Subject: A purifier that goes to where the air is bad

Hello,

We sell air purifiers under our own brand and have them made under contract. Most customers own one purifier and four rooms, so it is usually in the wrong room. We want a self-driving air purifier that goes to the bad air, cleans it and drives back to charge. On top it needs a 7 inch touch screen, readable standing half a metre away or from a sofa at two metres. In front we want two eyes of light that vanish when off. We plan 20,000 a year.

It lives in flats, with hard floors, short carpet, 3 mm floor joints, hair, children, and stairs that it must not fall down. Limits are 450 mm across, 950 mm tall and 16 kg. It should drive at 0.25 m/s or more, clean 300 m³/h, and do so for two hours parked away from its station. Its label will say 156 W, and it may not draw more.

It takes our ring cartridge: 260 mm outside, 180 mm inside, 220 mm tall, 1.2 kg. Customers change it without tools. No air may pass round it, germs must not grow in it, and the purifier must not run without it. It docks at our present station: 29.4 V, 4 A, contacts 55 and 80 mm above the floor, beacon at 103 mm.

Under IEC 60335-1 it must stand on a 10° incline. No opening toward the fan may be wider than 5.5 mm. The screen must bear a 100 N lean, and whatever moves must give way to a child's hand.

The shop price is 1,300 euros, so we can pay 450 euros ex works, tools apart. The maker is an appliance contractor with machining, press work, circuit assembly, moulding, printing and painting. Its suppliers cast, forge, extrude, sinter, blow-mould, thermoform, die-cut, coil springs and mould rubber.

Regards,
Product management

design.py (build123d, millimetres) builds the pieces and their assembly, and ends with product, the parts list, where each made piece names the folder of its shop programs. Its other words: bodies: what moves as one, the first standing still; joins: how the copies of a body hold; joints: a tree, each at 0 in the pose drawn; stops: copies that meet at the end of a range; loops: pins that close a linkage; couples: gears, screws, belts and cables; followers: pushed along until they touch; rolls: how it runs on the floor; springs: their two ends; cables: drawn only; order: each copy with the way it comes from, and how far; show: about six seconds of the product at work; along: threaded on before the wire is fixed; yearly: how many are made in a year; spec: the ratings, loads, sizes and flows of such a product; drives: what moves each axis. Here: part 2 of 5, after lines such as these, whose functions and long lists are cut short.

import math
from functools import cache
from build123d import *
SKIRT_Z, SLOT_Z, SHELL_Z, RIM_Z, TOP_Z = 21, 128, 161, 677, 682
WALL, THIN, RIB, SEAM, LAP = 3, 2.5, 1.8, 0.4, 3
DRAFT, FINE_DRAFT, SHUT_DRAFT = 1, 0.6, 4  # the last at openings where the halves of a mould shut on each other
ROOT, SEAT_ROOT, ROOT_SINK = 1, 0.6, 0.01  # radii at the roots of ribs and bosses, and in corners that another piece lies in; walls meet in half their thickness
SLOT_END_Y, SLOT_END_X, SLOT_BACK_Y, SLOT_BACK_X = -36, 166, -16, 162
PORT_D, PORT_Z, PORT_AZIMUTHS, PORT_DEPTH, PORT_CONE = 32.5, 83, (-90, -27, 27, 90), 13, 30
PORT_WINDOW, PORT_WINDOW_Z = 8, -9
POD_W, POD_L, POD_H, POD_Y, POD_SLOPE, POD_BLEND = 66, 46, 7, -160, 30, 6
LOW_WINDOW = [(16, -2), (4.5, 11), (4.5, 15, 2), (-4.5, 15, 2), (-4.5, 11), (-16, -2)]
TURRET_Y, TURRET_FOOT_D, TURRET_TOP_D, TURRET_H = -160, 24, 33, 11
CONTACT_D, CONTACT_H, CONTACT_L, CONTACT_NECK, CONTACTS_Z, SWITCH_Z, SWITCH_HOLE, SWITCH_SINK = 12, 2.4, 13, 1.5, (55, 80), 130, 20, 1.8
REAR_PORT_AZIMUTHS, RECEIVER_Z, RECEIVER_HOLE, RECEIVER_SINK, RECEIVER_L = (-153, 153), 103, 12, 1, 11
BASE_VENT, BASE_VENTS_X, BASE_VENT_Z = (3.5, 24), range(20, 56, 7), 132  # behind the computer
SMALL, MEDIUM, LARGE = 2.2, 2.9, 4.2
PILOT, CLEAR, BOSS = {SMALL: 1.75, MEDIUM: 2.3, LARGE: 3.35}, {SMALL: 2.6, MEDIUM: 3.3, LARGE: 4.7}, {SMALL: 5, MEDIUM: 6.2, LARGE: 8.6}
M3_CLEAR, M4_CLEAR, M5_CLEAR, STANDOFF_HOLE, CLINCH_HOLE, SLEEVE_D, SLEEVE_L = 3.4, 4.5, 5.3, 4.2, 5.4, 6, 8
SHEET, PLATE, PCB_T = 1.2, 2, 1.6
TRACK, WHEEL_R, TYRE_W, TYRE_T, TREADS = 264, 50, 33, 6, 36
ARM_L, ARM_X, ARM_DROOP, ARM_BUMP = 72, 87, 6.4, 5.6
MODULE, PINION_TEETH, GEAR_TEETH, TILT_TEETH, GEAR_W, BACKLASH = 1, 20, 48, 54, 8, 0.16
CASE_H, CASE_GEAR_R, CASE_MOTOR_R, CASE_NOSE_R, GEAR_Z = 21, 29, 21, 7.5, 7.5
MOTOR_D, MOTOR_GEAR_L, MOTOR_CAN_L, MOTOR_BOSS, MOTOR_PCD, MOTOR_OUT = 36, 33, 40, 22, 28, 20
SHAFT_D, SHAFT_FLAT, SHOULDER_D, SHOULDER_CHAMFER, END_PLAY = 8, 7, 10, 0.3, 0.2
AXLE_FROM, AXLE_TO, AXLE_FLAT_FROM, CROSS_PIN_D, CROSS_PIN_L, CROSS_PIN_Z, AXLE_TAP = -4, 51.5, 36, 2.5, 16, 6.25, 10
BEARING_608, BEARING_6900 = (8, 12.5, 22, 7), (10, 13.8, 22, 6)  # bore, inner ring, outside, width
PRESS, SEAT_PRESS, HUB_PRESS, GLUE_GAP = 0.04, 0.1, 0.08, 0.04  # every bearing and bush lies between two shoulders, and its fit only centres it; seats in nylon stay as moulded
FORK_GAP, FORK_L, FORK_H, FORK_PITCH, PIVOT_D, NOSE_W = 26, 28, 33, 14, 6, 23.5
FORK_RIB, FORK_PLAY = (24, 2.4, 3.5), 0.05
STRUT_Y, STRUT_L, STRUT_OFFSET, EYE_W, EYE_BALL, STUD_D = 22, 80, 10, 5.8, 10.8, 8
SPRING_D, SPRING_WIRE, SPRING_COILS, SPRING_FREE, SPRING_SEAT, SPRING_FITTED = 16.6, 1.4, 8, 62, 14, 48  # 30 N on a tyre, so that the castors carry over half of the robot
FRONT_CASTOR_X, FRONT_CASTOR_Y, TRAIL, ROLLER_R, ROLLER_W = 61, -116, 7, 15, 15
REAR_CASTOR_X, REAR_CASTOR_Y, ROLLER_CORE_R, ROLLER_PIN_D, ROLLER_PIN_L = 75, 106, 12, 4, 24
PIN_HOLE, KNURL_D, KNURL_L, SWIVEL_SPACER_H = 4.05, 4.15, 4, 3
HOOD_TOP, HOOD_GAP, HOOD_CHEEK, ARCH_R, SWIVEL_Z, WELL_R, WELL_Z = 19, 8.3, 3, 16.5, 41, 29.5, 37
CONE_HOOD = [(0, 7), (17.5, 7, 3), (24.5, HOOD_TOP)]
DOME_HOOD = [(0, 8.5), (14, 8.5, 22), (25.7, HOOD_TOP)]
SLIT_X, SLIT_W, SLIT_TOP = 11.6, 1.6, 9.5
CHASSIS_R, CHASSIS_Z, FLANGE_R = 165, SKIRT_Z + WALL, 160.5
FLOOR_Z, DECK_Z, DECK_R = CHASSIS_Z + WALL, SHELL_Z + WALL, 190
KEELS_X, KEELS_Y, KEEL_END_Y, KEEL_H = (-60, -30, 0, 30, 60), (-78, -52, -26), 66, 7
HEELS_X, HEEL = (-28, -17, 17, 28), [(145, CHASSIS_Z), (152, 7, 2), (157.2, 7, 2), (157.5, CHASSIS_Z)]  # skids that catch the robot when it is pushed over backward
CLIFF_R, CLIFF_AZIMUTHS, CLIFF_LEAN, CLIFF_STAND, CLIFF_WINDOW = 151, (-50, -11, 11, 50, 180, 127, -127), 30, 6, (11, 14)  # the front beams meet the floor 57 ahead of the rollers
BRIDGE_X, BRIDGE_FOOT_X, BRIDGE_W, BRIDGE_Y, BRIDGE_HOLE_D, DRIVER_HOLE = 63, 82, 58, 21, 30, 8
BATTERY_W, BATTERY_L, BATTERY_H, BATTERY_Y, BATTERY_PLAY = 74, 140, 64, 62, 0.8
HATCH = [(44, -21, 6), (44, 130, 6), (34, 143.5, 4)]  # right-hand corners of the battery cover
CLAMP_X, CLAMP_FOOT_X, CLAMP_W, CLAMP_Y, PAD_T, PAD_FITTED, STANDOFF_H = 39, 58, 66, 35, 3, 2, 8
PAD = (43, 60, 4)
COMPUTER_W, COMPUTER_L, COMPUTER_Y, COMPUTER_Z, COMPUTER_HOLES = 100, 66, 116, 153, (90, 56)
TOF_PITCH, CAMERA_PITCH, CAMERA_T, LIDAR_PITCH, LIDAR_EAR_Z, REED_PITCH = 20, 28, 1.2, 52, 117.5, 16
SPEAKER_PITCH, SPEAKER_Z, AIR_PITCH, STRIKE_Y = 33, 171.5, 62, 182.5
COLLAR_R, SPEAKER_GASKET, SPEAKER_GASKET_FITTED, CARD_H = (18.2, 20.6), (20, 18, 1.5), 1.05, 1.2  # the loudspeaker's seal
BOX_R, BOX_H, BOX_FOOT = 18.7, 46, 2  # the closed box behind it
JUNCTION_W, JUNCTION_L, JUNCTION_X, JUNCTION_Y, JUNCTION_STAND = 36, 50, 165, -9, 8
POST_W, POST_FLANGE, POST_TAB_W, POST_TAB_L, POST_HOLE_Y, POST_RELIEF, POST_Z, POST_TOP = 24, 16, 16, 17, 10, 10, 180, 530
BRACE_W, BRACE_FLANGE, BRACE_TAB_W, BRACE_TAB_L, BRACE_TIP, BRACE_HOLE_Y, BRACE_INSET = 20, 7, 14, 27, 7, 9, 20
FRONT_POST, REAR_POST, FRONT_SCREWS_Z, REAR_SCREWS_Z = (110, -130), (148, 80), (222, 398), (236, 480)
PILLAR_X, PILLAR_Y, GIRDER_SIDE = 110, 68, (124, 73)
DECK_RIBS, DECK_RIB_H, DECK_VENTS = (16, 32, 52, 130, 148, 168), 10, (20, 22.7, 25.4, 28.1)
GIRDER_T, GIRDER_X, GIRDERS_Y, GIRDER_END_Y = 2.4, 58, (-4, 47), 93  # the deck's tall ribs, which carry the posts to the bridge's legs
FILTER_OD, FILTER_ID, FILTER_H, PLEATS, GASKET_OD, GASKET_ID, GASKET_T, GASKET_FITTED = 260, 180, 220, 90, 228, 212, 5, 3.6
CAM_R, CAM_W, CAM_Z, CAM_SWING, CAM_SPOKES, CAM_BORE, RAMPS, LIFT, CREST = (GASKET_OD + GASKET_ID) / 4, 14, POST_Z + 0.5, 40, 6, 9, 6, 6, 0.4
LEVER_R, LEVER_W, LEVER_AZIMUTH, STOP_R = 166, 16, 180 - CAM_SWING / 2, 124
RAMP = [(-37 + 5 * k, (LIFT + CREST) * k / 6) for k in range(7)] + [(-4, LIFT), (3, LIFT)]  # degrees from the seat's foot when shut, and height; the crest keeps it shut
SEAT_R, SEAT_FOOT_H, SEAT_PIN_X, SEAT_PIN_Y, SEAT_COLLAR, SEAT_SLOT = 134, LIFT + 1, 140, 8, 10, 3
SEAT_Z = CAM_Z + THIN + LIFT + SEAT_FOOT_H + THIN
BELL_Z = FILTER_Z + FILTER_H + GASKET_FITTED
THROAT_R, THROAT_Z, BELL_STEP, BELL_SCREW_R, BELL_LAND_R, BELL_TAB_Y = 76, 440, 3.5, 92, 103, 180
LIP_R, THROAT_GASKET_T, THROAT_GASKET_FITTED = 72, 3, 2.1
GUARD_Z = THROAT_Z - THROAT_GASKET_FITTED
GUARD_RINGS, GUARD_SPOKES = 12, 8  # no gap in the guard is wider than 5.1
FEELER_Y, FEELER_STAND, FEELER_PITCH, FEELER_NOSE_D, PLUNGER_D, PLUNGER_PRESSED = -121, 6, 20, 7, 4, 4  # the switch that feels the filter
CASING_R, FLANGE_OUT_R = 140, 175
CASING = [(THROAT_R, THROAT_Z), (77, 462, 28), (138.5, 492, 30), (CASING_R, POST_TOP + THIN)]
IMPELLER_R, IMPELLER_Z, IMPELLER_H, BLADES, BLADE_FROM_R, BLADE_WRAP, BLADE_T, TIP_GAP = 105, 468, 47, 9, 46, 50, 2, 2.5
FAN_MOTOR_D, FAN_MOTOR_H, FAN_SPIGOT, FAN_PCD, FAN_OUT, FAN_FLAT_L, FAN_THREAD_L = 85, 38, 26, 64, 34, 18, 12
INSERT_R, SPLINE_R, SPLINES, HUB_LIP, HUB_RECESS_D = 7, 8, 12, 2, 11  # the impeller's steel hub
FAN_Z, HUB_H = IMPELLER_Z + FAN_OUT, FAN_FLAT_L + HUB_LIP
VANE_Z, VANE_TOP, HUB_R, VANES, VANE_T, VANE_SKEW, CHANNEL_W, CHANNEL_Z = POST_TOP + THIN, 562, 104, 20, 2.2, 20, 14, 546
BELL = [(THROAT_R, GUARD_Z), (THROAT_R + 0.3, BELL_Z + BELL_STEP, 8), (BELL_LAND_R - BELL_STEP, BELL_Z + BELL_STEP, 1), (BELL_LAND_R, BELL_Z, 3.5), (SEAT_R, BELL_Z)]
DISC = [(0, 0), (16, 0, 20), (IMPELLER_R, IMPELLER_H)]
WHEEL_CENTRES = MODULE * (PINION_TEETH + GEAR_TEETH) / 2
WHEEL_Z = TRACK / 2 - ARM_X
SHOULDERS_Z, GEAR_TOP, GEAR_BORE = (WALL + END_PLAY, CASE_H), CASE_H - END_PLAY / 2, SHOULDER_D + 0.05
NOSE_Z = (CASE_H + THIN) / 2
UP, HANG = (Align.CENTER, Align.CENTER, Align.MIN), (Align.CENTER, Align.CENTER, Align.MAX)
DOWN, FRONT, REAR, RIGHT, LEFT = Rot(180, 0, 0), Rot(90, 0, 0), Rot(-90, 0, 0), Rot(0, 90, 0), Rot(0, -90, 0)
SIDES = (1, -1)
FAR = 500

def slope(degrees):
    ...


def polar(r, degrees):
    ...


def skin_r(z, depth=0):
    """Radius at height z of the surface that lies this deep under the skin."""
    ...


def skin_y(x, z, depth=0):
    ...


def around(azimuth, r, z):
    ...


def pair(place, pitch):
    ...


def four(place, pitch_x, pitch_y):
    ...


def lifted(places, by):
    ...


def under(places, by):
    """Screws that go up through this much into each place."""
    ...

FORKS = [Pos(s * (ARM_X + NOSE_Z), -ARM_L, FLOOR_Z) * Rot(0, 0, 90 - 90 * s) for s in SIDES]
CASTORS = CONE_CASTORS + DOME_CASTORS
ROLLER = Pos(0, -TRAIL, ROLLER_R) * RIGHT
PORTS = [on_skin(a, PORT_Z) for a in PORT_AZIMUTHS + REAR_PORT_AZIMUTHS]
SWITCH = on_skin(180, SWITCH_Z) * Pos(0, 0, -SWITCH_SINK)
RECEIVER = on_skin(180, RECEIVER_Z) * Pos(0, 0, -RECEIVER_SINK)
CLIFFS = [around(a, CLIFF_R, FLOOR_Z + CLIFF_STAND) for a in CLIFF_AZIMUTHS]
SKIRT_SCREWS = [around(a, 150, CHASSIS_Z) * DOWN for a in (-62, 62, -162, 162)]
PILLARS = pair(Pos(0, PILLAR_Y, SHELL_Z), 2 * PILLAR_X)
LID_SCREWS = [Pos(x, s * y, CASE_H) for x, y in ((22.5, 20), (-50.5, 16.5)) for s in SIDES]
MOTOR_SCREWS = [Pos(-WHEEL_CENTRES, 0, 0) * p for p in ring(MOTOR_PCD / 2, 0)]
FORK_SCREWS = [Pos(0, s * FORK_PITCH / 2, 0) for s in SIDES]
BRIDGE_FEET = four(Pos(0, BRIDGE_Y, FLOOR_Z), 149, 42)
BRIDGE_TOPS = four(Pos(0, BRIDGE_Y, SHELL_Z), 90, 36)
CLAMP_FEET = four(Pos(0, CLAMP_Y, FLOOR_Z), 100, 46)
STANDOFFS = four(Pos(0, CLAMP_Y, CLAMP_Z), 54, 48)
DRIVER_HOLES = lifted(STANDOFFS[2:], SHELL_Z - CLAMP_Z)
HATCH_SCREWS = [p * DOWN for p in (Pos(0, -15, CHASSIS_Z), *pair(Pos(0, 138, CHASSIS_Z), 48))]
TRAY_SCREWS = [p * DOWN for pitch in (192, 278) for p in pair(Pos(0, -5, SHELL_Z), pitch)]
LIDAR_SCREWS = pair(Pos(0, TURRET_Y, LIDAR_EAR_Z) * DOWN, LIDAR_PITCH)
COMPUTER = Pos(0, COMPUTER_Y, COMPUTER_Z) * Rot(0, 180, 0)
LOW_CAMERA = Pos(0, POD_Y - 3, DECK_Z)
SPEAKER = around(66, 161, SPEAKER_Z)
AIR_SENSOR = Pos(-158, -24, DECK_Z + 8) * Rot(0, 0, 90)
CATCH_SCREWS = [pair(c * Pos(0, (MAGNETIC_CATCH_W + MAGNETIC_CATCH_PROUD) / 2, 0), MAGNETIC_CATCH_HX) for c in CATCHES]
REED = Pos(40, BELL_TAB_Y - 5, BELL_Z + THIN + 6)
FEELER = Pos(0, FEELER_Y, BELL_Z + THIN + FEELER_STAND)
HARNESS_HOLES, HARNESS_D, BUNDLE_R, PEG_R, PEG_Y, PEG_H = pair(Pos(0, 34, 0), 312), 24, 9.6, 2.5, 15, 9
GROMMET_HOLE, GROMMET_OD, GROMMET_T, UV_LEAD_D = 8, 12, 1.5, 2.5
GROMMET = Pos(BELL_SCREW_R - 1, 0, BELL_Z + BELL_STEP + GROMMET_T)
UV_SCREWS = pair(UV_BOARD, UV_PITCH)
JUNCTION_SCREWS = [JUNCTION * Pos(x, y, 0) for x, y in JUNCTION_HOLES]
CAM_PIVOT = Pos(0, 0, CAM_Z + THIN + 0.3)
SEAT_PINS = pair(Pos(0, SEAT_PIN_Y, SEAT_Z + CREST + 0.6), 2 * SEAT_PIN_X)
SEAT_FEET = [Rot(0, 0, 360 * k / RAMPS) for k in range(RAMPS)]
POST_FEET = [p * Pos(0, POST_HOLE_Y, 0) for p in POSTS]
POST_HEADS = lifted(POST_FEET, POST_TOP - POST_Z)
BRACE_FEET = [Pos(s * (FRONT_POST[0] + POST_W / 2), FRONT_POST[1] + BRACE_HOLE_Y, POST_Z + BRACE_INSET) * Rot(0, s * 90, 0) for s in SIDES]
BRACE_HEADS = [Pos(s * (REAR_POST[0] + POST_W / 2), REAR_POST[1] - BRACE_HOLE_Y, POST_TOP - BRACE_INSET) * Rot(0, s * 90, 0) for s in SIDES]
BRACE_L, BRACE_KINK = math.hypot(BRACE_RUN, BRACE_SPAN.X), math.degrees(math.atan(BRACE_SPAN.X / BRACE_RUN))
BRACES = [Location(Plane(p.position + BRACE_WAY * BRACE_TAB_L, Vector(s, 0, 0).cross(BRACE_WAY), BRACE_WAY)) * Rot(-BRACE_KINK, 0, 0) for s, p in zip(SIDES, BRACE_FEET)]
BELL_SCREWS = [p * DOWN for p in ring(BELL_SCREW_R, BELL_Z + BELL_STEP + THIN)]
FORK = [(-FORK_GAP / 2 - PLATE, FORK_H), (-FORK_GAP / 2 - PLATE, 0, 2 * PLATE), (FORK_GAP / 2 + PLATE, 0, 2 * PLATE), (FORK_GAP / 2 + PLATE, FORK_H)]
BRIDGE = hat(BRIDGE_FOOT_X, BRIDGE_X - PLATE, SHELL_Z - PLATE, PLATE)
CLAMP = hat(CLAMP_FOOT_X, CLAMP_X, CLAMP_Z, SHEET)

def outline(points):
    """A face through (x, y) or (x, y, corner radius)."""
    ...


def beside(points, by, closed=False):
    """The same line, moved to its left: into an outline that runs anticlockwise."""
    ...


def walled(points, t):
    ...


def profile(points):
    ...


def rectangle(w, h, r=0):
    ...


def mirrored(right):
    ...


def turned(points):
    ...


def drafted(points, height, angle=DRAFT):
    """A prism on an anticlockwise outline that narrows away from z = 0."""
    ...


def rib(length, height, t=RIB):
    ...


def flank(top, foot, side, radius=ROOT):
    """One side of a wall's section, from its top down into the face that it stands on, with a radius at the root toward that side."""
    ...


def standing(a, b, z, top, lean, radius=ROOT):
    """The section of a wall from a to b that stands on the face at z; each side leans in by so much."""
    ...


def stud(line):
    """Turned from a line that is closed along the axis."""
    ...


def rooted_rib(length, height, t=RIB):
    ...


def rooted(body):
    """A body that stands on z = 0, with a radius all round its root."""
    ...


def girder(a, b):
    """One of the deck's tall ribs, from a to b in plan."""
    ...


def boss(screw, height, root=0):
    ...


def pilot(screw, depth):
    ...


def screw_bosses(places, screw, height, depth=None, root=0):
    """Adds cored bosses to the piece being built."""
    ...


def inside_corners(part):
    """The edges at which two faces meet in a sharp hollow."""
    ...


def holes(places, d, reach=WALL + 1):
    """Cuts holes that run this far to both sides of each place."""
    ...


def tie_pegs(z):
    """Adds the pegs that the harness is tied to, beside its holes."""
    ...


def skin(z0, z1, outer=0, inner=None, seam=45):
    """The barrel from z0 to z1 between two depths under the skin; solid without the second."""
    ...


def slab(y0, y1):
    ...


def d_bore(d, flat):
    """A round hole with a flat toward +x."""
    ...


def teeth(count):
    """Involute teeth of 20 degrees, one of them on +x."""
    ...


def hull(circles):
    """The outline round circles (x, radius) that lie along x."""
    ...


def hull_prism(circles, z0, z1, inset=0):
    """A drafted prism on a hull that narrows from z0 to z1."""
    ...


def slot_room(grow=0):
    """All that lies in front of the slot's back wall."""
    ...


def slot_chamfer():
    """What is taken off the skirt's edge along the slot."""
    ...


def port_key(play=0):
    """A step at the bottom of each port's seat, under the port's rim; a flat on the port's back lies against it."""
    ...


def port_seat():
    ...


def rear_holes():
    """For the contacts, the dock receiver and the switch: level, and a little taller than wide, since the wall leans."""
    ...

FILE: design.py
def make_skirt():
    top = SHELL_Z - SEAM
    with BuildPart() as skirt:
        add(skin(SKIRT_Z, top))
        fillet(skirt.faces().sort_by(Axis.Z)[0].edges(), WALL)
        add(skin(CHASSIS_Z, SHELL_Z, WALL), mode=Mode.SUBTRACT)
        with BuildSketch(Plane.XY.offset(SKIRT_Z)):
            Circle(FLANGE_R)
            for place in SKIRT_SCREWS:
                x, y, _ = place.position
                with Locations((x * FLANGE_R / math.hypot(x, y), y * FLANGE_R / math.hypot(x, y))):
                    Circle(15, mode=Mode.SUBTRACT)
        extrude(amount=WALL, mode=Mode.SUBTRACT)
        holes(SKIRT_SCREWS, CLEAR[LARGE])
        add(slot_room(THIN + 0.2), mode=Mode.SUBTRACT)
        add(slot_chamfer(), mode=Mode.SUBTRACT)
        with Locations(*PORTS):
            add(port_seat(), mode=Mode.SUBTRACT)
        add(rear_holes(), mode=Mode.SUBTRACT)
        with Locations(*[Pos(s * x, skin_y(x, BASE_VENT_Z, 3 * WALL), BASE_VENT_Z) * REAR for x in BASE_VENTS_X for s in SIDES]):
            add(drafted(rectangle(*BASE_VENT, 1.6), 5 * WALL, -DRAFT), mode=Mode.SUBTRACT)
        with Locations(SWITCH):
            Cone(SWITCH_HOLE / 2 + 2, SWITCH_HOLE / 2 + 3, WALL, align=UP, mode=Mode.SUBTRACT)
        with Locations(RECEIVER):
            Cone(RECEIVER_HOLE / 2 + 2.2, RECEIVER_HOLE / 2 + 3.2, WALL, align=UP, mode=Mode.SUBTRACT)
    return skirt.part


def make_slot_tray():
    floor = SLOT_Z - THIN
    with BuildPart() as tray:
        add(slot_room(THIN) & skin(floor - 1, SHELL_Z - SEAM))
        for place in TRAY_SCREWS:
            x, y, _ = place.position
            with BuildSketch(Plane.XY.offset(SHELL_Z)):
                with Locations((x, (y + 6 + SLOT_BACK_Y) / 2)):
                    RectangleRounded(14, y + 6 - SLOT_BACK_Y, 1)
            extrude(amount=-THIN)
        fillet([edge for edge in inside_corners(tray.part) if abs(edge.center().Z - SHELL_Z + THIN) < 0.1], ROOT)
        room = slot_room()
        add(room.fillet(THIN / 2, room.faces().sort_by(Axis.Z)[0].edges()), mode=Mode.SUBTRACT)
        holes(TRAY_SCREWS, CLEAR[MEDIUM])
        with BuildSketch(Plane.XY.offset(floor)):  # lip that holds the skirt's edge
            Circle(skin_r(floor - WALL, WALL) - 0.3)
            Circle(skin_r(floor - WALL, WALL) - 0.3 - RIB, mode=Mode.SUBTRACT)
            with Locations((0, SLOT_END_Y - 10)):
                Rectangle(FAR, FAR, align=(Align.CENTER, Align.MIN), mode=Mode.SUBTRACT)
        extrude(amount=-THIN)
        holes([Pos(0, TURRET_Y, SLOT_Z)], TURRET_TOP_D + 1.5)
        screw_bosses(LIDAR_SCREWS, MEDIUM, floor - LIDAR_EAR_Z, floor - LIDAR_EAR_Z + 0.6)
    return tray.part


def port_r(z):
    """Radius of a port's conical seat, z outward from the skin."""
    return PORT_D / 2 + z * slope(PORT_CONE)


def make_sensor_port():
    face, land, back, window = -0.7, -1.5, -4.5, PORT_WINDOW / 2
    funnel = [(window, PORT_WINDOW_Z), (port_r(land) - 1.1, face)]
    with BuildPart() as port:
        revolve(profile(funnel + [(port_r(land) - 0.05, face), (port_r(land) - 0.05, land), (port_r(back) - 0.05, back), (window + 0.5, -11.2), (window, -11.2)]), Axis.Z)
        add(port_key(0.05), mode=Mode.SUBTRACT)
        for place in pair(Pos(0, 0, -PORT_DEPTH) * DOWN, TOF_PITCH):
            add((place * boss(SMALL, PORT_DEPTH + land)).cut(turned([(0, -10), (window, -10), (funnel[1][0], face - 1), (funnel[1][0], 0), (0, 0)])))
            add(place * pilot(SMALL, 6.8), mode=Mode.SUBTRACT)
    return port.part


def make_charging_contact():
    with BuildPart() as contact:
        revolve(profile([(0, CONTACT_H), (CONTACT_D / 2, CONTACT_H, 1), (CONTACT_D / 2, 0), (2, 0), (2, 0.4 - CONTACT_L), (1.6, -CONTACT_L), (0, -CONTACT_L)]), Axis.Z)
    return contact.part


# Base and running gear.
def make_chassis():
    seat, (_, _, outside, width) = BEARING_6900[2] / 2 - SEAT_PRESS / 2, BEARING_6900
    with BuildPart() as chassis:
        revolve(profile([(0, CHASSIS_Z), (CHASSIS_R, CHASSIS_Z), (CHASSIS_R - 0.2, FLOOR_Z + 12), (CHASSIS_R - 2.3, FLOOR_Z + 12), (CHASSIS_R - 2.5, FLOOR_Z, WALL / 2), (0, FLOOR_Z)]), Axis.Z)
        with Locations((0, FRONT_CASTOR_Y, FLOOR_Z)):
            add(drafted([(-FAR, -FAR), (FAR, -FAR), (FAR, 0), (-FAR, 0)], 20, -DRAFT), mode=Mode.SUBTRACT)
        for x in KEELS_X:  # the outer keels run on beside the battery cover
            end = KEEL_END_Y if abs(x) > HATCH[0][0] else KEELS_Y[-1]
            add(Pos(x, (KEELS_Y[0] + end) / 2, CHASSIS_Z) * Rot(0, 0, 90) * rooted_rib(end - KEELS_Y[0], -KEEL_H, THIN))
        with Locations(*[(0, y, CHASSIS_Z) for y in KEELS_Y]):
            add(rooted_rib(KEELS_X[-1] - KEELS_X[0] + 2 * THIN, -KEEL_H, THIN))
        skid = Solid.extrude(Plane.YZ.offset(-THIN) * outline(HEEL), (2 * THIN, 0, 0)) & Pos(0, 0, CHASSIS_Z) * drafted(rectangle(WALL, FAR), -SKIRT_Z, FINE_DRAFT)
        with Locations(*[(x, 0, 0) for x in HEELS_X]):
            add(skid)
        with Locations(*CASTORS):
            housing = [(outside / 2 + THIN, SWIVEL_Z + width + THIN), (outside / 2 + THIN + 0.2, WELL_Z + WALL, WALL / 2)]
            add(stud(housing + flank((WELL_R + 2, WELL_Z + WALL, 3), (WELL_R + THIN, FLOOR_Z), 1, WALL / 2)))
        with Locations(*CASTORS):
            add(turned([(0, SKIRT_Z), (WELL_R, SKIRT_Z), (WELL_R - 0.5, WELL_Z, 1), (seat + 0.5, WELL_Z), (seat, SWIVEL_Z), (seat, SWIVEL_Z + width), (9, SWIVEL_Z + width), (9, 2 * WELL_Z), (0, 2 * WELL_Z)]), mode=Mode.SUBTRACT)
        with BuildSketch(Plane.XY.offset(CHASSIS_Z)):  # openings for the wheels and their gear cases
            with Locations(*[(s * TRACK / 2, 0) for s in SIDES]):
                RectangleRounded(TYRE_W + 7, 2 * WHEEL_R + 2, 5)
            with Locations(*[(s * (ARM_X + 14), -8) for s in SIDES]):
                RectangleRounded(34, 94, 3)
        extrude(amount=WALL, mode=Mode.SUBTRACT)
        opening = rectangle(BATTERY_W + 2 * BATTERY_PLAY, BATTERY_L + 2 * BATTERY_PLAY, 1)
        with Locations((0, BATTERY_Y, FLOOR_Z)):  # the battery comes in from below; its pocket is open where the clamp stands
            pocket = rooted(Solid.extrude_taper(outline(beside(opening, -2.2, closed=True)), (0, 0, 12), DRAFT))
            add(pocket.cut(Pos(0, CLAMP_Y - BATTERY_Y, 0) * drafted(rectangle(FAR, CLAMP_W + 4), 12, -DRAFT)).solids())
        with Locations((0, BATTERY_Y, CHASSIS_Z)):
            add(drafted(opening, 12 + WALL, -FINE_DRAFT), mode=Mode.SUBTRACT)
        with Locations(*[p * Pos(0, 0, -14) * DOWN for p in HATCH_SCREWS]):
            add(boss(LARGE, 14 - WALL, ROOT))
        with Locations(*HATCH_SCREWS):
            add(pilot(LARGE, 12), mode=Mode.SUBTRACT)
        height, r = SHELL_Z - FLOOR_Z, BOSS[LARGE] / 2
        with Locations(*PILLARS):
            add(stud([(r, 0), (r + 0.2, -11, WALL / 2), *flank((8.5, -16), (11, -height), 1, WALL / 2)]))
            add(turned([(0, -13.5), (2.6, -13.5, ROOT), (6, -17.2, ROOT), (8.5, -height - WALL), (0, -height - WALL)]), mode=Mode.SUBTRACT)
            add(pilot(LARGE, 12), mode=Mode.SUBTRACT)
        with Locations(*[p * Pos(0, 0, -12) * DOWN for p in SKIRT_SCREWS]):
            add(boss(LARGE, 12 - WALL, ROOT))
        with Locations(*SKIRT_SCREWS):
            add(pilot(LARGE, 10.8), mode=Mode.SUBTRACT)
        screw_bosses([p for c in CLIFFS for p in pair(c, TOF_PITCH)], SMALL, CLIFF_STAND, root=SEAT_ROOT)
        with Locations(*[c * Pos(0, -2.5, -CLIFF_STAND) for c in CLIFFS]):
            add(drafted(rectangle(*CLIFF_WINDOW, 3), -WALL, 0), mode=Mode.SUBTRACT)
        length, t, height = FORK_RIB  # each fork's cut edges lie between two ribs, which aim the axle and take the traction
        section = [(0, 0), (t, 0), (t - 0.1, height), (1, height), (0.02, PLATE)]
        with Locations(*[f * Rot(0, 0, turn) * Pos(0, FORK_L / 2 + FORK_PLAY, 0) for f in FORKS for turn in (0, 180)]):
            add(Solid.extrude(Plane.YZ.offset(-length) * outline(section), (2 * length, 0, 0)) & drafted(rectangle(length, FAR), height))
        holes(BRIDGE_FEET + CLAMP_FEET + [f * p for f in FORKS for p in FORK_SCREWS], M4_CLEAR)
    return chassis.part


def make_bridge():
    with BuildPart() as bridge:
        extrude(Pos(0, BRIDGE_Y, 0) * profile(walled(BRIDGE, PLATE)), BRIDGE_W / 2, both=True)
        holes(BRIDGE_FEET + BRIDGE_TOPS, CLINCH_HOLE)
        holes(DRIVER_HOLES, DRIVER_HOLE)  # over the drive board's screws
        holes([Pos(s * BRIDGE_X, STRUT_Y, WHEEL_R + STRUT_L) * RIGHT for s in SIDES], M5_CLEAR)
        holes([Pos(0, BRIDGE_Y, SHELL_Z)], BRIDGE_HOLE_D)
    return bridge.part


def make_battery_clamp():
    with BuildPart() as clamp:
        extrude(Pos(0, CLAMP_Y, 0) * profile(walled(CLAMP, SHEET)), CLAMP_W / 2, both=True)
        holes(CLAMP_FEET, CLINCH_HOLE)
        holes(STANDOFFS, STANDOFF_HOLE)
    return clamp.part


def make_battery_cover():
    with BuildPart() as cover:
        extrude(Pos(0, 0, CHASSIS_Z - PLATE) * outline(mirrored(HATCH)), PLATE, dir=(0, 0, 1))
        holes(HATCH_SCREWS, CLEAR[LARGE])
    return cover.part


def make_battery_pad():
    with BuildPart() as pad:
        with BuildSketch():
            RectangleRounded(*PAD)
        extrude(amount=PAD_T)
    return pad.part


def make_pivot_fork():
    with BuildPart() as fork:
        extrude(profile(walled(FORK, PLATE)), FORK_L / 2, both=True)
        holes(FORK_SCREWS, CLINCH_HOLE)
        holes([Pos(0, 0, WHEEL_R - FLOOR_Z) * RIGHT], PIVOT_D + 0.2, FORK_GAP)
    return fork.part


CHAMBER = [(-WHEEL_CENTRES, CASE_MOTOR_R), (0, CASE_GEAR_R)]


def make_gear_case():
    """The trailing arm: z runs outward along the axle from the motor's face, and x to the rear."""
    seat, width = BEARING_608[2] / 2 - SEAT_PRESS / 2, BEARING_608[3]
    low, high, bush = NOSE_Z - NOSE_W / 2, NOSE_Z + NOSE_W / 2, 4 - PRESS / 2
    stud_top, stud_end = EYE_W / 2 - STRUT_OFFSET + 0.2, -EYE_W / 2 - STRUT_OFFSET - 0.2
    with BuildPart() as case:
        add(hull_prism([(-ARM_L, CASE_NOSE_R), *CHAMBER], CASE_H, 0))
        with Locations(*LID_SCREWS):
            Cone(BOSS[MEDIUM] / 2, BOSS[MEDIUM] / 2 + CASE_H * slope(FINE_DRAFT), CASE_H, align=HANG)
        fillet(inside_corners(case.part), THIN / 2)
        bulkhead = Pos(-WHEEL_CENTRES, 0, 0) * stud([(CASE_MOTOR_R + 0.3, WALL), (CASE_MOTOR_R, CASE_H)])  # it closes the gear chamber
        pivot = Pos(-ARM_L, 0, 0) * Rot(0, 0, 180) * stud([(6.6, low), (6.6, WALL), (6.3, high)])
        add(pivot)
        nose = hull_prism([(-ARM_L, CASE_NOSE_R), CHAMBER[0]], CASE_H, WALL, THIN).cut(bulkhead, pivot).solid()
        nose = nose.fillet(THIN / 2, [edge for edge in nose.edges() if edge.bounding_box().size.Z > WALL])
        for room, r in ((hull_prism(CHAMBER, CASE_H, WALL, THIN), THIN / 2), (nose, ROOT)):
            add(room.fillet(r, room.faces().sort_by(Axis.Z)[0].edges()), mode=Mode.SUBTRACT)
        with Locations(*LID_SCREWS):
            add(pilot(MEDIUM, CASE_H - 2), mode=Mode.SUBTRACT)
        with Locations((-ARM_L, 0, 0)):
            add(turned([(0, low), (bush + 0.3, low), (bush, low + 0.3), (bush, low + 7.2), (3.4, low + 7.2), (3.3, NOSE_Z), (3.4, high - 7.2), (bush, high - 7.2), (bush, high - 0.3), (bush + 0.3, high), (0, high)]), mode=Mode.SUBTRACT)
        add(stud(flank((seat + THIN - 0.2, -7, 2), (seat + THIN, 0), 1, THIN / 2)))
        revolve(profile([(0, WALL), (seat + 0.4, WALL), (seat, WALL - 0.4), (seat, WALL - width), (9, WALL - width), (9, -5, SEAT_ROOT), (0, -5)]), Axis.Z, mode=Mode.SUBTRACT)
        with Locations((STRUT_Y, 0, 0)):
            add(stud([(STUD_D / 2 - 0.4, stud_end), (STUD_D / 2 - 0.07, stud_end + 0.3), (STUD_D / 2, stud_top), *flank((5.5, stud_top), (5.6, 0), 1, ROOT - 0.2)]))
            add(turned([(0, WALL), (2.8, WALL), (2.7, -2.4, ROOT), (0, -2.4)]), mode=Mode.SUBTRACT)
        with Locations(Pos(STRUT_Y, 0, stud_end) * DOWN):
            add(pilot(LARGE, 9.2), mode=Mode.SUBTRACT)
        holes([Pos(-WHEEL_CENTRES, 0, 0)], MOTOR_BOSS + 0.2, WALL)
        holes(MOTOR_SCREWS, M3_CLEAR, WALL)
    return case.part


def make_gear_lid():
    seat, width = BEARING_608[2] / 2 - SEAT_PRESS / 2, BEARING_608[3]
    with BuildPart() as lid:
        with BuildSketch(Plane.XY.offset(CASE_H)):
            add(Face(hull(CHAMBER)))
            with Locations(*[(p.position.X, p.position.Y) for p in LID_SCREWS]):
                Circle(BOSS[MEDIUM] / 2 + 0.5)
        extrude(amount=THIN)
        steps = [(CASE_H, 0.04), (CASE_H - 1.5, 0.07), (CASE_H - 2, 0.5)]  # the spigot fits the chamber, and so lines up the two bearings
        add(Solid.make_loft([Pos(0, 0, z) * hull([(x, r - THIN - play) for x, r in CHAMBER]) for z, play in steps], ruled=True))
        with BuildSketch(Plane.XY.offset(CASE_H)):
            add(Face(hull([(x, r - THIN - RIB) for x, r in CHAMBER])))
        extrude(amount=-2, mode=Mode.SUBTRACT)
        add(stud(flank((seat + THIN, CASE_H + width + 2, 1.5), (seat + THIN + 0.15, CASE_H + THIN), 1, THIN / 2)))
        revolve(profile([(0, CASE_H), (seat + 0.4, CASE_H), (seat, CASE_H + 0.4), (seat, CASE_H + width), (8.5, CASE_H + width), (8.5, 2 * CASE_H), (0, 2 * CASE_H)]), Axis.Z, mode=Mode.SUBTRACT)
        holes(LID_SCREWS, CLEAR[MEDIUM], THIN)
    return lid.part


def pinion(bore, flat):
    """The flat carries the torque; retaining compound keeps it on the motor's shaft."""
    with BuildPart() as gear:
        with BuildSketch():
            add(teeth(PINION_TEETH), rotation=180 / PINION_TEETH)
            add(d_bore(bore + GLUE_GAP, flat + GLUE_GAP), mode=Mode.SUBTRACT)
        extrude(amount=GEAR_W)
    return gear.part


def make_wheel_pinion():
    return pinion(SHAFT_D, SHAFT_FLAT)


def make_tilt_pinion():
    return pinion(6, 5.5)


def make_wheel_gear():
    """It floats on the axle's shoulder, between the bearings; the cross pin gives it only torque."""
    low, high, bore, rim = SHOULDERS_Z[0], GEAR_TOP, GEAR_BORE / 2, MODULE * GEAR_TEETH / 2 - 3.8
    with BuildPart() as gear:
        extrude(Pos(0, 0, GEAR_Z) * teeth(GEAR_TEETH), GEAR_W, dir=(0, 0, 1))
        with Locations((0, 0, GEAR_Z), (0, 0, GEAR_Z + GEAR_W)):
            Cylinder(rim, GEAR_W - WALL, mode=Mode.SUBTRACT)
        middle = GEAR_Z + GEAR_W / 2
        revolve(profile([(0, low), (6.2, low), (8.1, low + 1), (8.2, middle), (8.1, high - 1), (6.2, high), (0, high)]), Axis.Z)
        revolve(profile([(0, low), (bore + 0.5, low), (bore + 0.15, low + 0.4), (bore, high), (0, high)]), Axis.Z, mode=Mode.SUBTRACT)
        with Locations((0, 0, CROSS_PIN_Z + CROSS_PIN_D / 2)):
            add(drafted(rectangle(CROSS_PIN_D + 0.04, CROSS_PIN_L + 2), -5, -FINE_DRAFT), mode=Mode.SUBTRACT)
    return gear.part


def make_axle():
    """Its shoulders lie between the two inner rings."""
    r, big, edge, (low, high) = SHAFT_D / 2, SHOULDER_D / 2, SHOULDER_CHAMFER, SHOULDERS_Z
    with BuildPart() as axle:
        revolve(profile([(0, AXLE_FROM), (r - 0.5, AXLE_FROM), (r, AXLE_FROM + 0.5), (r, AXLE_TO - 0.5), (r - 0.5, AXLE_TO), (0, AXLE_TO)]), Axis.Z)
        revolve(profile([(0, low), (big - edge, low), (big, low + edge), (big, high - edge), (big - edge, high), (0, high)]), Axis.Z)
        floor = AXLE_TO - AXLE_TAP - 3
        revolve(profile([(0, AXLE_TO), (2, AXLE_TO), (2, AXLE_TO - AXLE_TAP), (1.65, AXLE_TO - AXLE_TAP), (1.65, floor), (0, floor - 1)]), Axis.Z, mode=Mode.SUBTRACT)
        with Locations((SHAFT_FLAT, 0, AXLE_FLAT_FROM)):
            Box(SHAFT_D, SHAFT_D, AXLE_TO, align=UP, mode=Mode.SUBTRACT)
        holes([Pos(0, 0, CROSS_PIN_Z) * FRONT], CROSS_PIN_D - 0.02, SHOULDER_D)
    return axle.part


def rim_section(r, width):
    """The crowned face that a tyre is moulded on."""
    edge = r - width / 2 * slope(DRAFT)
    return [(edge, -width / 2), (r, 0), (edge, width / 2)]

def make_wheel_hub():
    """Pressed on the axle, flush with its end: the washer seats on the steel, and only keeps the hub on."""
    r, half = WHEEL_R - TYRE_T, TYRE_W / 2
    inner, outer = CASE_H + BEARING_608[3] - WHEEL_Z, AXLE_TO - WHEEL_Z
    with BuildPart() as hub:
        dish = [(r - 2.3, half), (r - 2.6, WALL / 2, 1), (7.1, WALL / 2, 1), (7, outer), (0, outer), (0, inner), (6, inner), (6.1, inner + 3), (7, inner + 4), (7.2, -WALL / 2, 1), (r - 2.6, -WALL / 2, 1), (r - 2.3, -half)]
        revolve(profile(rim_section(r, TYRE_W) + dish), Axis.Z)
        with PolarLocations(r / 2 + 2.2, 6):
            add(rib(r - 7.4, -11))
        step = AXLE_FLAT_FROM + 2 - WHEEL_Z
        bore = SHAFT_D - HUB_PRESS
        revolve(profile([(0, inner), (bore / 2 + 0.6, inner), (bore / 2 + 0.11, inner + 0.8), (bore / 2 + 0.02, step), (0, step)]), Axis.Z, mode=Mode.SUBTRACT)
        extrude(Pos(0, 0, step) * d_bore(bore, SHAFT_FLAT - HUB_PRESS), outer - step, dir=(0, 0, 1), mode=Mode.SUBTRACT)
    return hub.part


def make_tyre():
    with BuildPart() as tyre:
        revolve(profile(rim_section(WHEEL_R - TYRE_T, TYRE_W) + [(WHEEL_R - 0.6, TYRE_W / 2), (WHEEL_R, TYRE_W / 2 - 0.6), (WHEEL_R, 0.6 - TYRE_W / 2), (WHEEL_R - 0.6, -TYRE_W / 2)]), Axis.Z)
        with PolarLocations(WHEEL_R, TREADS, 180 / TREADS):
            Cylinder(1, TYRE_W + 2, mode=Mode.SUBTRACT)
    return tyre.part


def make_strut_spring():
    with BuildPart() as spring:
        Cylinder(SPRING_D / 2, SPRING_FITTED, align=UP)
        Cylinder(SPRING_D / 2 - SPRING_WIRE, SPRING_FITTED, align=UP, mode=Mode.SUBTRACT)
    return spring.part


def arch(r, half_width, low, angle):
    """The roller's room, or the wall round it: round above the axle, drafted all over."""
    side = outline([(-TRAIL - r - 0.3, 0), (-TRAIL + r + 0.3, 0), (-TRAIL + r, ROLLER_R + r, r - 0.3), (-TRAIL - r, ROLLER_R + r, r - 0.3)])
    across = Solid.extrude(Plane.YZ.offset(-2 * half_width) * side, (4 * half_width, 0, 0))
    return across & Pos(0, 0, low) * drafted(rectangle(2 * half_width, FAR), 2 * r + 1, angle)


def castor_hood(section, slits):
    bore, shoulder, _, width = BEARING_6900
    bowl = turned(section + [(section[-1][0], HOOD_TOP + 0.9), (0, HOOD_TOP + 0.9)])
    with BuildPart() as hood:
        add(bowl)
        hollow = beside(section, 2)
        hollow = [(0, 11), (hollow[1][0] + 1.5, 11), hollow[2]] if slits else hollow
        wall = arch(ARCH_R + 2, HOOD_GAP + HOOD_CHEEK, section[0][1], FINE_DRAFT)
        room = (Rot(0, 0, -90) * turned(hollow + [(0, hollow[-1][1])])).cut(wall).solid()
        roots = [edge for edge in room.edges() if wall.distance_to(edge @ 0.5) < 0.01 and edge.center().Z < HOOD_TOP and edge not in inside_corners(room)]
        add(room.fillet(ROOT, roots), mode=Mode.SUBTRACT)
        add(wall & turned(beside(section, 1)[:-1] + [(section[-1][0] - 1.2, HOOD_TOP), (ARCH_R + TRAIL + 6, HOOD_TOP), (ARCH_R + TRAIL + 6, SWIVEL_Z), (0, SWIVEL_Z)]))
        top = SWIVEL_Z + width + SWIVEL_SPACER_H - 0.3
        revolve(profile([(0, ROLLER_R + 10), (shoulder / 2 - 0.3, ROLLER_R + 10), (shoulder / 2 - 0.7, SWIVEL_Z), (bore / 2, SWIVEL_Z), (bore / 2 - (top - SWIVEL_Z) * slope(FINE_DRAFT), top - 0.4), (bore / 2 - 0.5, top), (0, top)]), Axis.Z)
        add(arch(ARCH_R, HOOD_GAP, 1, FINE_DRAFT), mode=Mode.SUBTRACT)
        revolve(profile([(0, ROLLER_R), (3.7, ROLLER_R), (3.4, SWIVEL_Z - 6), (0, SWIVEL_Z - 6)]), Axis.Z, mode=Mode.SUBTRACT)
        with Locations((0, 0, top)):
            add(pilot(LARGE, 12.5), mode=Mode.SUBTRACT)
        holes([ROLLER], PIN_HOLE, WELL_R)
        if slits:
            with Locations((0, 0, SLIT_TOP - 1)):
                Box(2 * SLIT_X, FAR, WALL, align=HANG, mode=Mode.SUBTRACT)
            with Locations(*[(s * SLIT_X, 0, SLIT_TOP) for s in SIDES]):
                Box(SLIT_W, FAR, WALL, align=HANG, mode=Mode.SUBTRACT)
    return hood.part


def make_cone_hood():
    return castor_hood(CONE_HOOD, slits=True)


def make_dome_hood():
    return castor_hood(DOME_HOOD, slits=False)


def make_roller_core():
    r, half, bore = ROLLER_CORE_R, ROLLER_W / 2, ROLLER_PIN_D / 2 + 0.1
    side = [(r - 1.8, half), (r - 2, 1.2, 0.8), (4.3, 1.2, 0.8), (4.1, half + 0.3), (bore + 0.3, half + 0.3), (bore, half)]
    with BuildPart() as core:
        revolve(profile(rim_section(r, ROLLER_W) + side + [(p[0], -p[1], *p[2:]) for p in side[::-1]]), Axis.Z)
    return core.part


def make_roller_tread():
    with BuildPart() as tread:
        revolve(profile(rim_section(ROLLER_CORE_R, ROLLER_W) + [(ROLLER_R, ROLLER_W / 2, 1.5), (ROLLER_R, -ROLLER_W / 2, 1.5)]), Axis.Z)
    return tread.part


# Deck, frame and air path.
def pod(inset=0):
    """The pod under the slot's roof, or what lies this far inside it."""
    plan = beside(rectangle(POD_W, POD_L, 14), inset / math.cos(math.radians(POD_SLOPE)) - WALL * slope(POD_SLOPE), closed=True)
    body = Pos(0, POD_Y, DECK_Z) * drafted(plan, inset - POD_H - WALL, POD_SLOPE)
    return body.fillet(POD_BLEND - inset, body.edges().group_by(Axis.Z)[0])


def make_deck():
    with BuildPart() as deck:
        upstand = [(DECK_R - 0.2, DECK_Z + 8), (DECK_R - 1.9, DECK_Z + 8), (DECK_R - 2.1, DECK_Z, WALL / 2)]
        revolve(profile([(0, SHELL_Z), (DECK_R, SHELL_Z), *upstand, (0, DECK_Z)]), Axis.Z)
        outer, inner = DECK_R - 0.3, DECK_R - 0.3 - RIB
        lip = flank((inner, SHELL_Z - THIN), (inner, SHELL_Z), -1)
        add(turned([*lip, (outer, lip[-1][1]), (outer, SHELL_Z - THIN)]) & slab(SLOT_BACK_Y, FAR))  # lip inside the skirt's rear
        with Locations((0, DECK_R, DECK_Z)):  # the upstand is open at the door's catch
            add(drafted(rectangle(44, 20), 9, -DRAFT), mode=Mode.SUBTRACT)
        revolve(profile(standing(CAM_R - 1.2, CAM_R + 1.2, DECK_Z, CAM_Z, 0.2, WALL / 2)), Axis.Z)  # the filter cam's track
        (front_x, front_y, _), (rear_x, rear_y, _), (side_x, side_y) = POST_FEET[0].position, POST_FEET[2].position, GIRDER_SIDE
        for s in SIDES:
            post, leg = (s * front_x, front_y), [(s * GIRDER_X, y) for y in GIRDERS_Y]
            add([girder((s * GIRDER_X, front_y), (s * GIRDER_X, GIRDER_END_Y)), girder(post, leg[0]), girder(post, (s * side_x, side_y)), girder(leg[1], (s * rear_x, rear_y))])
        add([girder((-x, y), (x, y)) for x, y in ((front_x, front_y), (side_x - 5, GIRDERS_Y[0]), (GIRDER_X, GIRDERS_Y[1]))])
        start, end = CAM_R, DECK_R - 1
        with Locations(*[around(s * a, (start + end) / 2, DECK_Z) * Rot(0, 0, 90) for a in DECK_RIBS for s in SIDES]):
            add(rooted_rib(end - start, DECK_RIB_H))
        with Locations(*POST_FEET):
            add(stud(flank((12, 0, 1), (12.4, DECK_Z - POST_Z), 1, WALL / 2)))
            add(turned([(0, -WALL), (9.5, -WALL, WALL / 2), (10, SHELL_Z - POST_Z), (0, SHELL_Z - POST_Z)]), mode=Mode.SUBTRACT)
            with GridLocations(POST_TAB_W + 2.4, 0, 2, 1):  # pegs that clock the post
                Cylinder(1, 2.4, align=UP)
        holes(POST_FEET + BRIDGE_TOPS, M4_CLEAR)
        holes(PILLARS, CLEAR[LARGE])
        add(pod())
        add(pod(2.2), mode=Mode.SUBTRACT)
        with Locations((0, POD_Y - POD_L / 2, SHELL_Z)):  # the lower camera's window widens out through the pod's front
            add(drafted(LOW_WINDOW, -POD_H, -DRAFT), mode=Mode.SUBTRACT)
        screw_bosses(pair(LOW_CAMERA, CAMERA_PITCH), SMALL, POD_H + 1.2, POD_H + 1.2)
        with Locations(*[p * Pos(0, 0, -11) * DOWN for p in TRAY_SCREWS]):
            add(boss(MEDIUM, 11 - WALL, ROOT))
        with Locations(*TRAY_SCREWS):
            add(pilot(MEDIUM, 9.3), mode=Mode.SUBTRACT)
        screw_bosses(four(COMPUTER, *COMPUTER_HOLES), MEDIUM, SHELL_Z - COMPUTER_Z, root=ROOT)
        (inner, outer), low, top = COLLAR_R, DECK_Z - SPEAKER_Z, -CARD_H - SPEAKER_GASKET_FITTED
        add(SPEAKER * turned(standing(inner, outer, low, top, 0.1)))  # the loudspeaker seals on this collar
        screw_bosses(four(SPEAKER, SPEAKER_PITCH, SPEAKER_PITCH), MEDIUM, SPEAKER_Z - DECK_Z, 9.3, SEAT_ROOT)
        screw_bosses(pair(AIR_SENSOR, AIR_PITCH), MEDIUM, 8, root=ROOT)
        screw_bosses(JUNCTION_SCREWS, MEDIUM, JUNCTION_STAND, 9.3, ROOT)
        for place in (CAM_PIVOT, *SEAT_PINS):
            screw_bosses([place], LARGE, place.position.Z - DECK_Z, place.position.Z - DECK_Z - 1, WALL / 2)
        beside_lever = math.degrees(math.asin((LEVER_W / 2 + PEG_R + 0.05) / STOP_R))
        with Locations(*[around(180 + s * (CAM_SWING / 2 + beside_lever), STOP_R, CAM_Z + THIN) for s in SIDES]):  # stops for the cam's lever
            add(stud(flank((PEG_R - 0.02, 0), (PEG_R + 0.2, DECK_Z - CAM_Z - THIN), 1)))
        with Locations(*[p * Pos(0, 0, -10) * DOWN for p in CATCH_SCREWS[0]]):
            add(boss(MEDIUM, 10 - WALL, ROOT))
        with Locations(*CATCH_SCREWS[0]):
            add(pilot(MEDIUM, 8.5), mode=Mode.SUBTRACT)
        with BuildSketch(Plane.XY.offset(SHELL_Z)):
            with Locations(Pos(0, 0, -SPEAKER_Z) * SPEAKER):
                Circle(2)
                for count, r in ((6, 6.5), (12, 13)):
                    with PolarLocations(r, count):
                        Circle(2)
            with Locations(*[around(s * a, 160, 0) for a in DECK_VENTS + tuple(180 - a - 15 for a in DECK_VENTS) for s in SIDES]):  # air from the slot and from the base
                SlotOverall(36, 4, rotation=90)
            with Locations(*HARNESS_HOLES):
                Circle(HARNESS_D / 2)
        extrude(amount=WALL, mode=Mode.SUBTRACT)
        tie_pegs(DECK_Z)
    return deck.part


def make_filter_cam():
    """Its lever, behind the door, lowers the seat until the filter slides out with 3 to spare, and lifts it again to squeeze the gaskets."""
    top = CAM_Z + THIN
    section = lambda height: Plane.YZ * outline([(-CAM_R - 1.5, top - 1), (-CAM_R + 1.5, top - 1), (-CAM_R + 1.5 - (height + 1) * slope(DRAFT), top + height), (-CAM_R - 1.5 + (height + 1) * slope(DRAFT), top + height)])
    with BuildPart() as cam:
        with BuildSketch(Plane.XY.offset(CAM_Z)):
            Circle(CAM_R + CAM_W / 2)
            Circle(CAM_R - CAM_W / 2, mode=Mode.SUBTRACT)
            with Locations(*[around(LEVER_AZIMUTH + 360 * k / CAM_SPOKES, CAM_R / 2, 0) for k in range(CAM_SPOKES)]):
                Rectangle(CAM_W, CAM_R)
            with Locations(around(LEVER_AZIMUTH, (CAM_R - CAM_W / 2 + LEVER_R) / 2, 0)):
                RectangleRounded(LEVER_W, LEVER_R - CAM_R + CAM_W / 2, 4)
            Circle(CAM_W)
            Circle(CAM_BORE / 2, mode=Mode.SUBTRACT)
        extrude(amount=THIN)
        with Locations(*SEAT_FEET):
            add(Solid.make_loft([(Rot(0, 0, angle) * section(height)).outer_wire() for angle, height in RAMP], ruled=True))
        for z, height in ((top, 8), (CAM_Z, -5)):  # finger grip
            add(around(LEVER_AZIMUTH, LEVER_R - 14, z) * drafted(rectangle(WALL, 24, 1), height))
    return cam.part


def make_filter_seat():
    """It stands on the cam's ramps, and slides on two pins of the deck, so that it doesn't turn under the gasket."""
    guide, low, pin = FILTER_OD / 2 + 1, SEAT_Z - THIN, BOSS[LARGE] / 2
    with BuildPart() as seat:
        stiffener = CAM_R + CAM_W / 2 + 3
        revolve(profile([(0, low), (stiffener - 1, low, ROOT), (stiffener - 0.9, low - 5), (stiffener + 0.9, low - 5), (stiffener + 1, low, ROOT), (SEAT_R, low), (SEAT_R, SEAT_Z), (0, SEAT_Z)]), Axis.Z)
        horseshoe = turned([*flank((guide + 0.2, SEAT_Z + 10), (guide, SEAT_Z), -1), *flank((guide + 2, SEAT_Z + 12), (guide + 2.2, SEAT_Z), 1, SEAT_ROOT)[::-1], (guide + 0.8, SEAT_Z + 12)])
        add(horseshoe & Pos(0, -FAR / 2, SEAT_Z) * drafted(rectangle(FAR, FAR), 13, 20))
        nose = 5  # radius of a foot's tip, whose flanks stand at 45 degrees
        point = SEAT_FOOT_H + nose * (math.sqrt(2) - 1)
        foot = Solid.extrude(Pos(0, -THIN, 0) * profile([(-point, 0), (0, -point, nose), (point, 0)]), (0, 2 * THIN, 0)) & drafted(rectangle(FAR, 2.4), -point, DRAFT)
        with Locations(*[p * Pos(0, -CAM_R, low) for p in SEAT_FEET]):
            add(foot)
        collar = [(pin + 2.7, 0), (pin + 2.7, -THIN), (pin + 2.55, -SEAT_COLLAR)]
        bore = [(pin + 0.25, 0), (pin + 0.4, -SEAT_COLLAR + 0.5), (pin + 0.9, -SEAT_COLLAR)]
        round_hole, slot = (Pos(p.position.X, p.position.Y, SEAT_Z) for p in SEAT_PINS)  # the slot takes up the pins' pitch
        for line, mode in ((collar, Mode.ADD), (bore, Mode.SUBTRACT)):
            add(round_hole * turned([(0, 0), *line, (0, -SEAT_COLLAR)]), mode=mode)
            add(slot * Solid.make_loft([Pos(0, 0, z) * hull([(-SEAT_SLOT / 2, r), (SEAT_SLOT / 2, r)]) for r, z in line], ruled=True), mode=mode)
    return seat.part


def foam_ring(outer_r, inner_r, t):
    """Drawn before it is squeezed."""
    with BuildPart() as gasket:
        with BuildSketch():
            Circle(outer_r)
            Circle(inner_r, mode=Mode.SUBTRACT)
        extrude(amount=t)
    return gasket.part


def make_filter_gasket():
    return foam_ring(GASKET_OD / 2, GASKET_ID / 2, GASKET_T)


def make_throat_gasket():
    return foam_ring(THROAT_R + THIN, LIP_R, THROAT_GASKET_T)


def make_speaker_gasket():
    return foam_ring(*SPEAKER_GASKET)


def make_speaker_box():
    """Closes the back of the loudspeaker; the same four screws hold both."""
    inside = [(BOX_R, 0), (BOX_R - BOX_H * slope(FINE_DRAFT), BOX_H - GROMMET_T, 2), (GROMMET_HOLE / 2, BOX_H - GROMMET_T)]
    with BuildPart() as box:
        with BuildSketch():
            RectangleRounded(2 * BOX_R + 4.6, 2 * BOX_R + 4.6, 4.5)
            Circle(BOX_R, mode=Mode.SUBTRACT)
        extrude(amount=BOX_FOOT)
        revolve(profile(inside + [(GROMMET_HOLE / 2, BOX_H), (inside[1][0] + GROMMET_T, BOX_H, 3.5), (BOX_R + GROMMET_T, 0)]), Axis.Z)
        holes(four(Location(), SPEAKER_PITCH, SPEAKER_PITCH), CLEAR[MEDIUM], BOX_FOOT)
    return box.part


def channel(width, flange):
    bend = 2 * SHEET
    return outline(walled([(-width / 2, flange), (-width / 2, 0, bend), (width / 2, 0, bend), (width / 2, flange)], SHEET))


def make_brace():
    """A diagonal from the foot of a front post to the head of the rear one; its tabs are kinked to lie flat on their flanges."""
    rise, run = polar(BRACE_TAB_L + BRACE_TIP, BRACE_KINK)[::-1]
    with BuildPart() as brace:
        extrude(Pos(0, 0, POST_RELIEF) * channel(BRACE_W, BRACE_FLANGE), BRACE_L - 2 * POST_RELIEF, dir=(0, 0, 1))
        tabs = walled([(-rise, BRACE_L + run), (0, BRACE_L, SHEET), (0, 0, 2 * SHEET), (rise, -run)], SHEET)
        extrude(Plane.YZ * outline(tabs), BRACE_TAB_W / 2, both=True)
        holes([BRACES[0].inverse() * p for p in (BRACE_FEET[0], BRACE_HEADS[0])], M4_CLEAR)
    return brace.part


def make_post():
    length, bend = POST_TOP - POST_Z, 2 * SHEET
    with BuildPart() as post:
        extrude(Pos(0, 0, POST_RELIEF) * channel(POST_W, POST_FLANGE), length - 2 * POST_RELIEF, dir=(0, 0, 1))
        holes([Pos(0, BRACE_HOLE_Y, z) * RIGHT for z in (BRACE_INSET, length - BRACE_INSET)], CLINCH_HOLE, POST_W)
        tabs = walled([(POST_TAB_L, length), (0, length, bend), (0, 0, bend), (POST_TAB_L, 0)], SHEET)
        extrude(Plane.YZ * outline(tabs), POST_TAB_W / 2, both=True)
        holes([Pos(0, POST_HOLE_Y, 0), Pos(0, POST_HOLE_Y, length), *(Pos(0, 0, z - POST_Z) * REAR for z in REAR_SCREWS_Z)], CLINCH_HOLE)
        holes([Pos(0, 0, z - POST_Z) * REAR for z in FRONT_SCREWS_Z], CLEAR[LARGE])
    return post.part


def make_inlet_bell():
    with BuildPart() as bell:
        revolve(profile(walled(BELL, THIN)[:-1] + [(THROAT_R + THIN, GUARD_Z)]), Axis.Z)
        with BuildSketch(Plane.XY.offset(GUARD_Z)):  # the gasket's land, and the finger guard
            Circle(THROAT_R + 1)
            Circle(LIP_R, mode=Mode.SUBTRACT)
            for k in range(GUARD_RINGS - 1, 0, -1):
                Circle(LIP_R * k / GUARD_RINGS + RIB / 2)
                Circle(LIP_R * k / GUARD_RINGS - RIB / 2, mode=Mode.SUBTRACT)
            with PolarLocations(THROAT_R / 2 + 0.5, GUARD_SPOKES):
                Rectangle(THROAT_R + 1, THIN)
            Circle(2 * WALL)  # fills the innermost ring
        extrude(amount=-THIN)
        tab = [(-26, CAM_R + 5), (58, CAM_R + 5), (56, BELL_TAB_Y, 3), (-22, BELL_TAB_Y, 3)]
        extrude(Pos(0, 0, BELL_Z) * outline(tab), THIN, dir=(0, 0, 1))
        with Locations(*[Pos(x, BELL_TAB_Y - 38, BELL_Z + THIN) * Rot(0, 0, 90) for x in (p.position.X for p in CATCH_SCREWS[1] + [REED])]):
            add(rib(52, 5))
        holes(BELL_SCREWS, CLEAR[MEDIUM], THIN)
        holes([GROMMET], GROMMET_HOLE, THIN)
        with Locations(GROMMET):
            Cone(GROMMET_OD / 2 + 0.3, GROMMET_OD / 2 + 0.8, THIN, align=UP, mode=Mode.SUBTRACT)
        with Locations(*under(UV_SCREWS, 7)):
            add(boss(SMALL, 7))
        with Locations(*UV_SCREWS):
            add(pilot(SMALL, 5.8), mode=Mode.SUBTRACT)
        screw_bosses(CATCH_SCREWS[1], MEDIUM, 6, 7.2)
        screw_bosses(pair(REED, REED_PITCH), SMALL, 6)
        screw_bosses(pair(FEELER, FEELER_PITCH), SMALL, FEELER_STAND)
        holes([Pos(0, FEELER_Y, BELL_Z)], FEELER_NOSE_D + 0.4)
    return bell.part


def flange_holes():
    holes(POST_HEADS, M4_CLEAR, 2 * WALL)
    holes(lifted(HARNESS_HOLES, POST_TOP), HARNESS_D, 2 * WALL)


def make_fan_casing():
    outside = beside(CASING, -THIN)
    with BuildPart() as casing:
        lip = [(LIP_R, THROAT_Z), (LIP_R + 0.3, THROAT_Z + 2), (THROAT_R + 0.1, THROAT_Z + 2, THIN / 2)]  # it lies on the gasket
        revolve(profile(lip + CASING[1:] + [(FLANGE_OUT_R, VANE_Z), (FLANGE_OUT_R, POST_TOP), (CASING_R + THIN, POST_TOP, THIN / 2)] + outside[-2:0:-1] + [(THROAT_R + THIN, THROAT_Z)]), Axis.Z)
        middle = beside(CASING, -THIN / 2)
        room = turned([(0, middle[0][1]), *middle, (0, middle[-1][1])])
        for place in BELL_SCREWS:
            add((place * boss(MEDIUM, 50)).cut(room))
            add(place * pilot(MEDIUM, 22), mode=Mode.SUBTRACT)
        flange_holes()
    return casing.part


def along(a, b, r):
    """The point at radius r on the straight line from a to b."""
    return r, a[1] + (b[1] - a[1]) * (r - a[0]) / (b[0] - a[0])


def splines():
    return outline([polar(SPLINE_R if k % 4 < 2 else INSERT_R, 90 * (k - 0.5) / SPLINES) for k in range(4 * SPLINES)])


def make_impeller_hub():
    """Moulded into the impeller; the nut clamps it against the shaft's shoulder, steel on steel."""
    with BuildPart() as hub:
        with BuildSketch():
            add(splines())
            add(d_bore(SHAFT_D + 0.03, SHAFT_FLAT + 0.03), mode=Mode.SUBTRACT)
        extrude(amount=FAN_FLAT_L)
    return hub.part


def impeller_blade(grow=0):
    """One of the impeller's blades, before it is trimmed."""
    sections = []
    for z in (THROAT_Z - IMPELLER_Z, IMPELLER_H + 2 * THIN):
        half = (BLADE_T + z * slope(DRAFT)) / 2 + grow
        camber = Edge.make_three_point_arc(polar(BLADE_FROM_R, 0), polar(72, 0.56 * BLADE_WRAP), polar(IMPELLER_R + 3, BLADE_WRAP))
        sides = [Edge.make_three_point_arc(*[camber @ u + (camber % u).cross(Vector(0, 0, s * half)) + Vector(0, 0, z) for u in (0, 0.5, 1)]) for s in SIDES]
        sections.append(Wire([*sides, *(Edge.make_line(sides[0] @ u, sides[1] @ u) for u in (0, 1))]))
    return Solid.make_loft(sections, ruled=True)


def make_impeller():
    middle, tips = beside(DISC, THIN / 2), [(p[0], p[1] - IMPELLER_Z, *p[2:]) for p in beside(CASING, TIP_GAP)]
    low, start, end = THROAT_Z + 2 + TIP_GAP - IMPELLER_Z, BLADE_FROM_R + 2, IMPELLER_R - 3
    swept = [(start + 1, low + 18), (THROAT_R - 14, low), (tips[0][0], low), tips[1], along(*tips[1:3], end - 1), along(*middle[1:], end), along(*middle[1:], start)]
    cone = beside(DISC, 3 * ROOT_SINK)[1:]
    with BuildPart() as one:  # a blade, with the radius that blends it into the disc
        add(stud([along(*cone, BLADE_FROM_R - 10), along(*cone, IMPELLER_R + 10), (IMPELLER_R + 10, 2 * IMPELLER_H)]), rotation=(0, 0, 180))
        add(impeller_blade())
        fillet(inside_corners(one.part), THIN / 2)
        add(turned(swept), rotation=(0, 0, 180), mode=Mode.INTERSECT)
        add(impeller_blade(2 * BLADE_T), mode=Mode.INTERSECT)
    with BuildPart() as impeller:
        revolve(profile(walled(DISC, THIN)), Axis.Z)
        with PolarLocations(0, BLADES):
            add(one.part)
        add(stud(flank((SPLINE_R + THIN - 0.3, HUB_H), (SPLINE_R + THIN, THIN), 1, THIN / 2)))
        extrude(splines(), FAN_FLAT_L, dir=(0, 0, 1), mode=Mode.SUBTRACT)
        holes([Location()], HUB_RECESS_D, HUB_H)
    return impeller.part
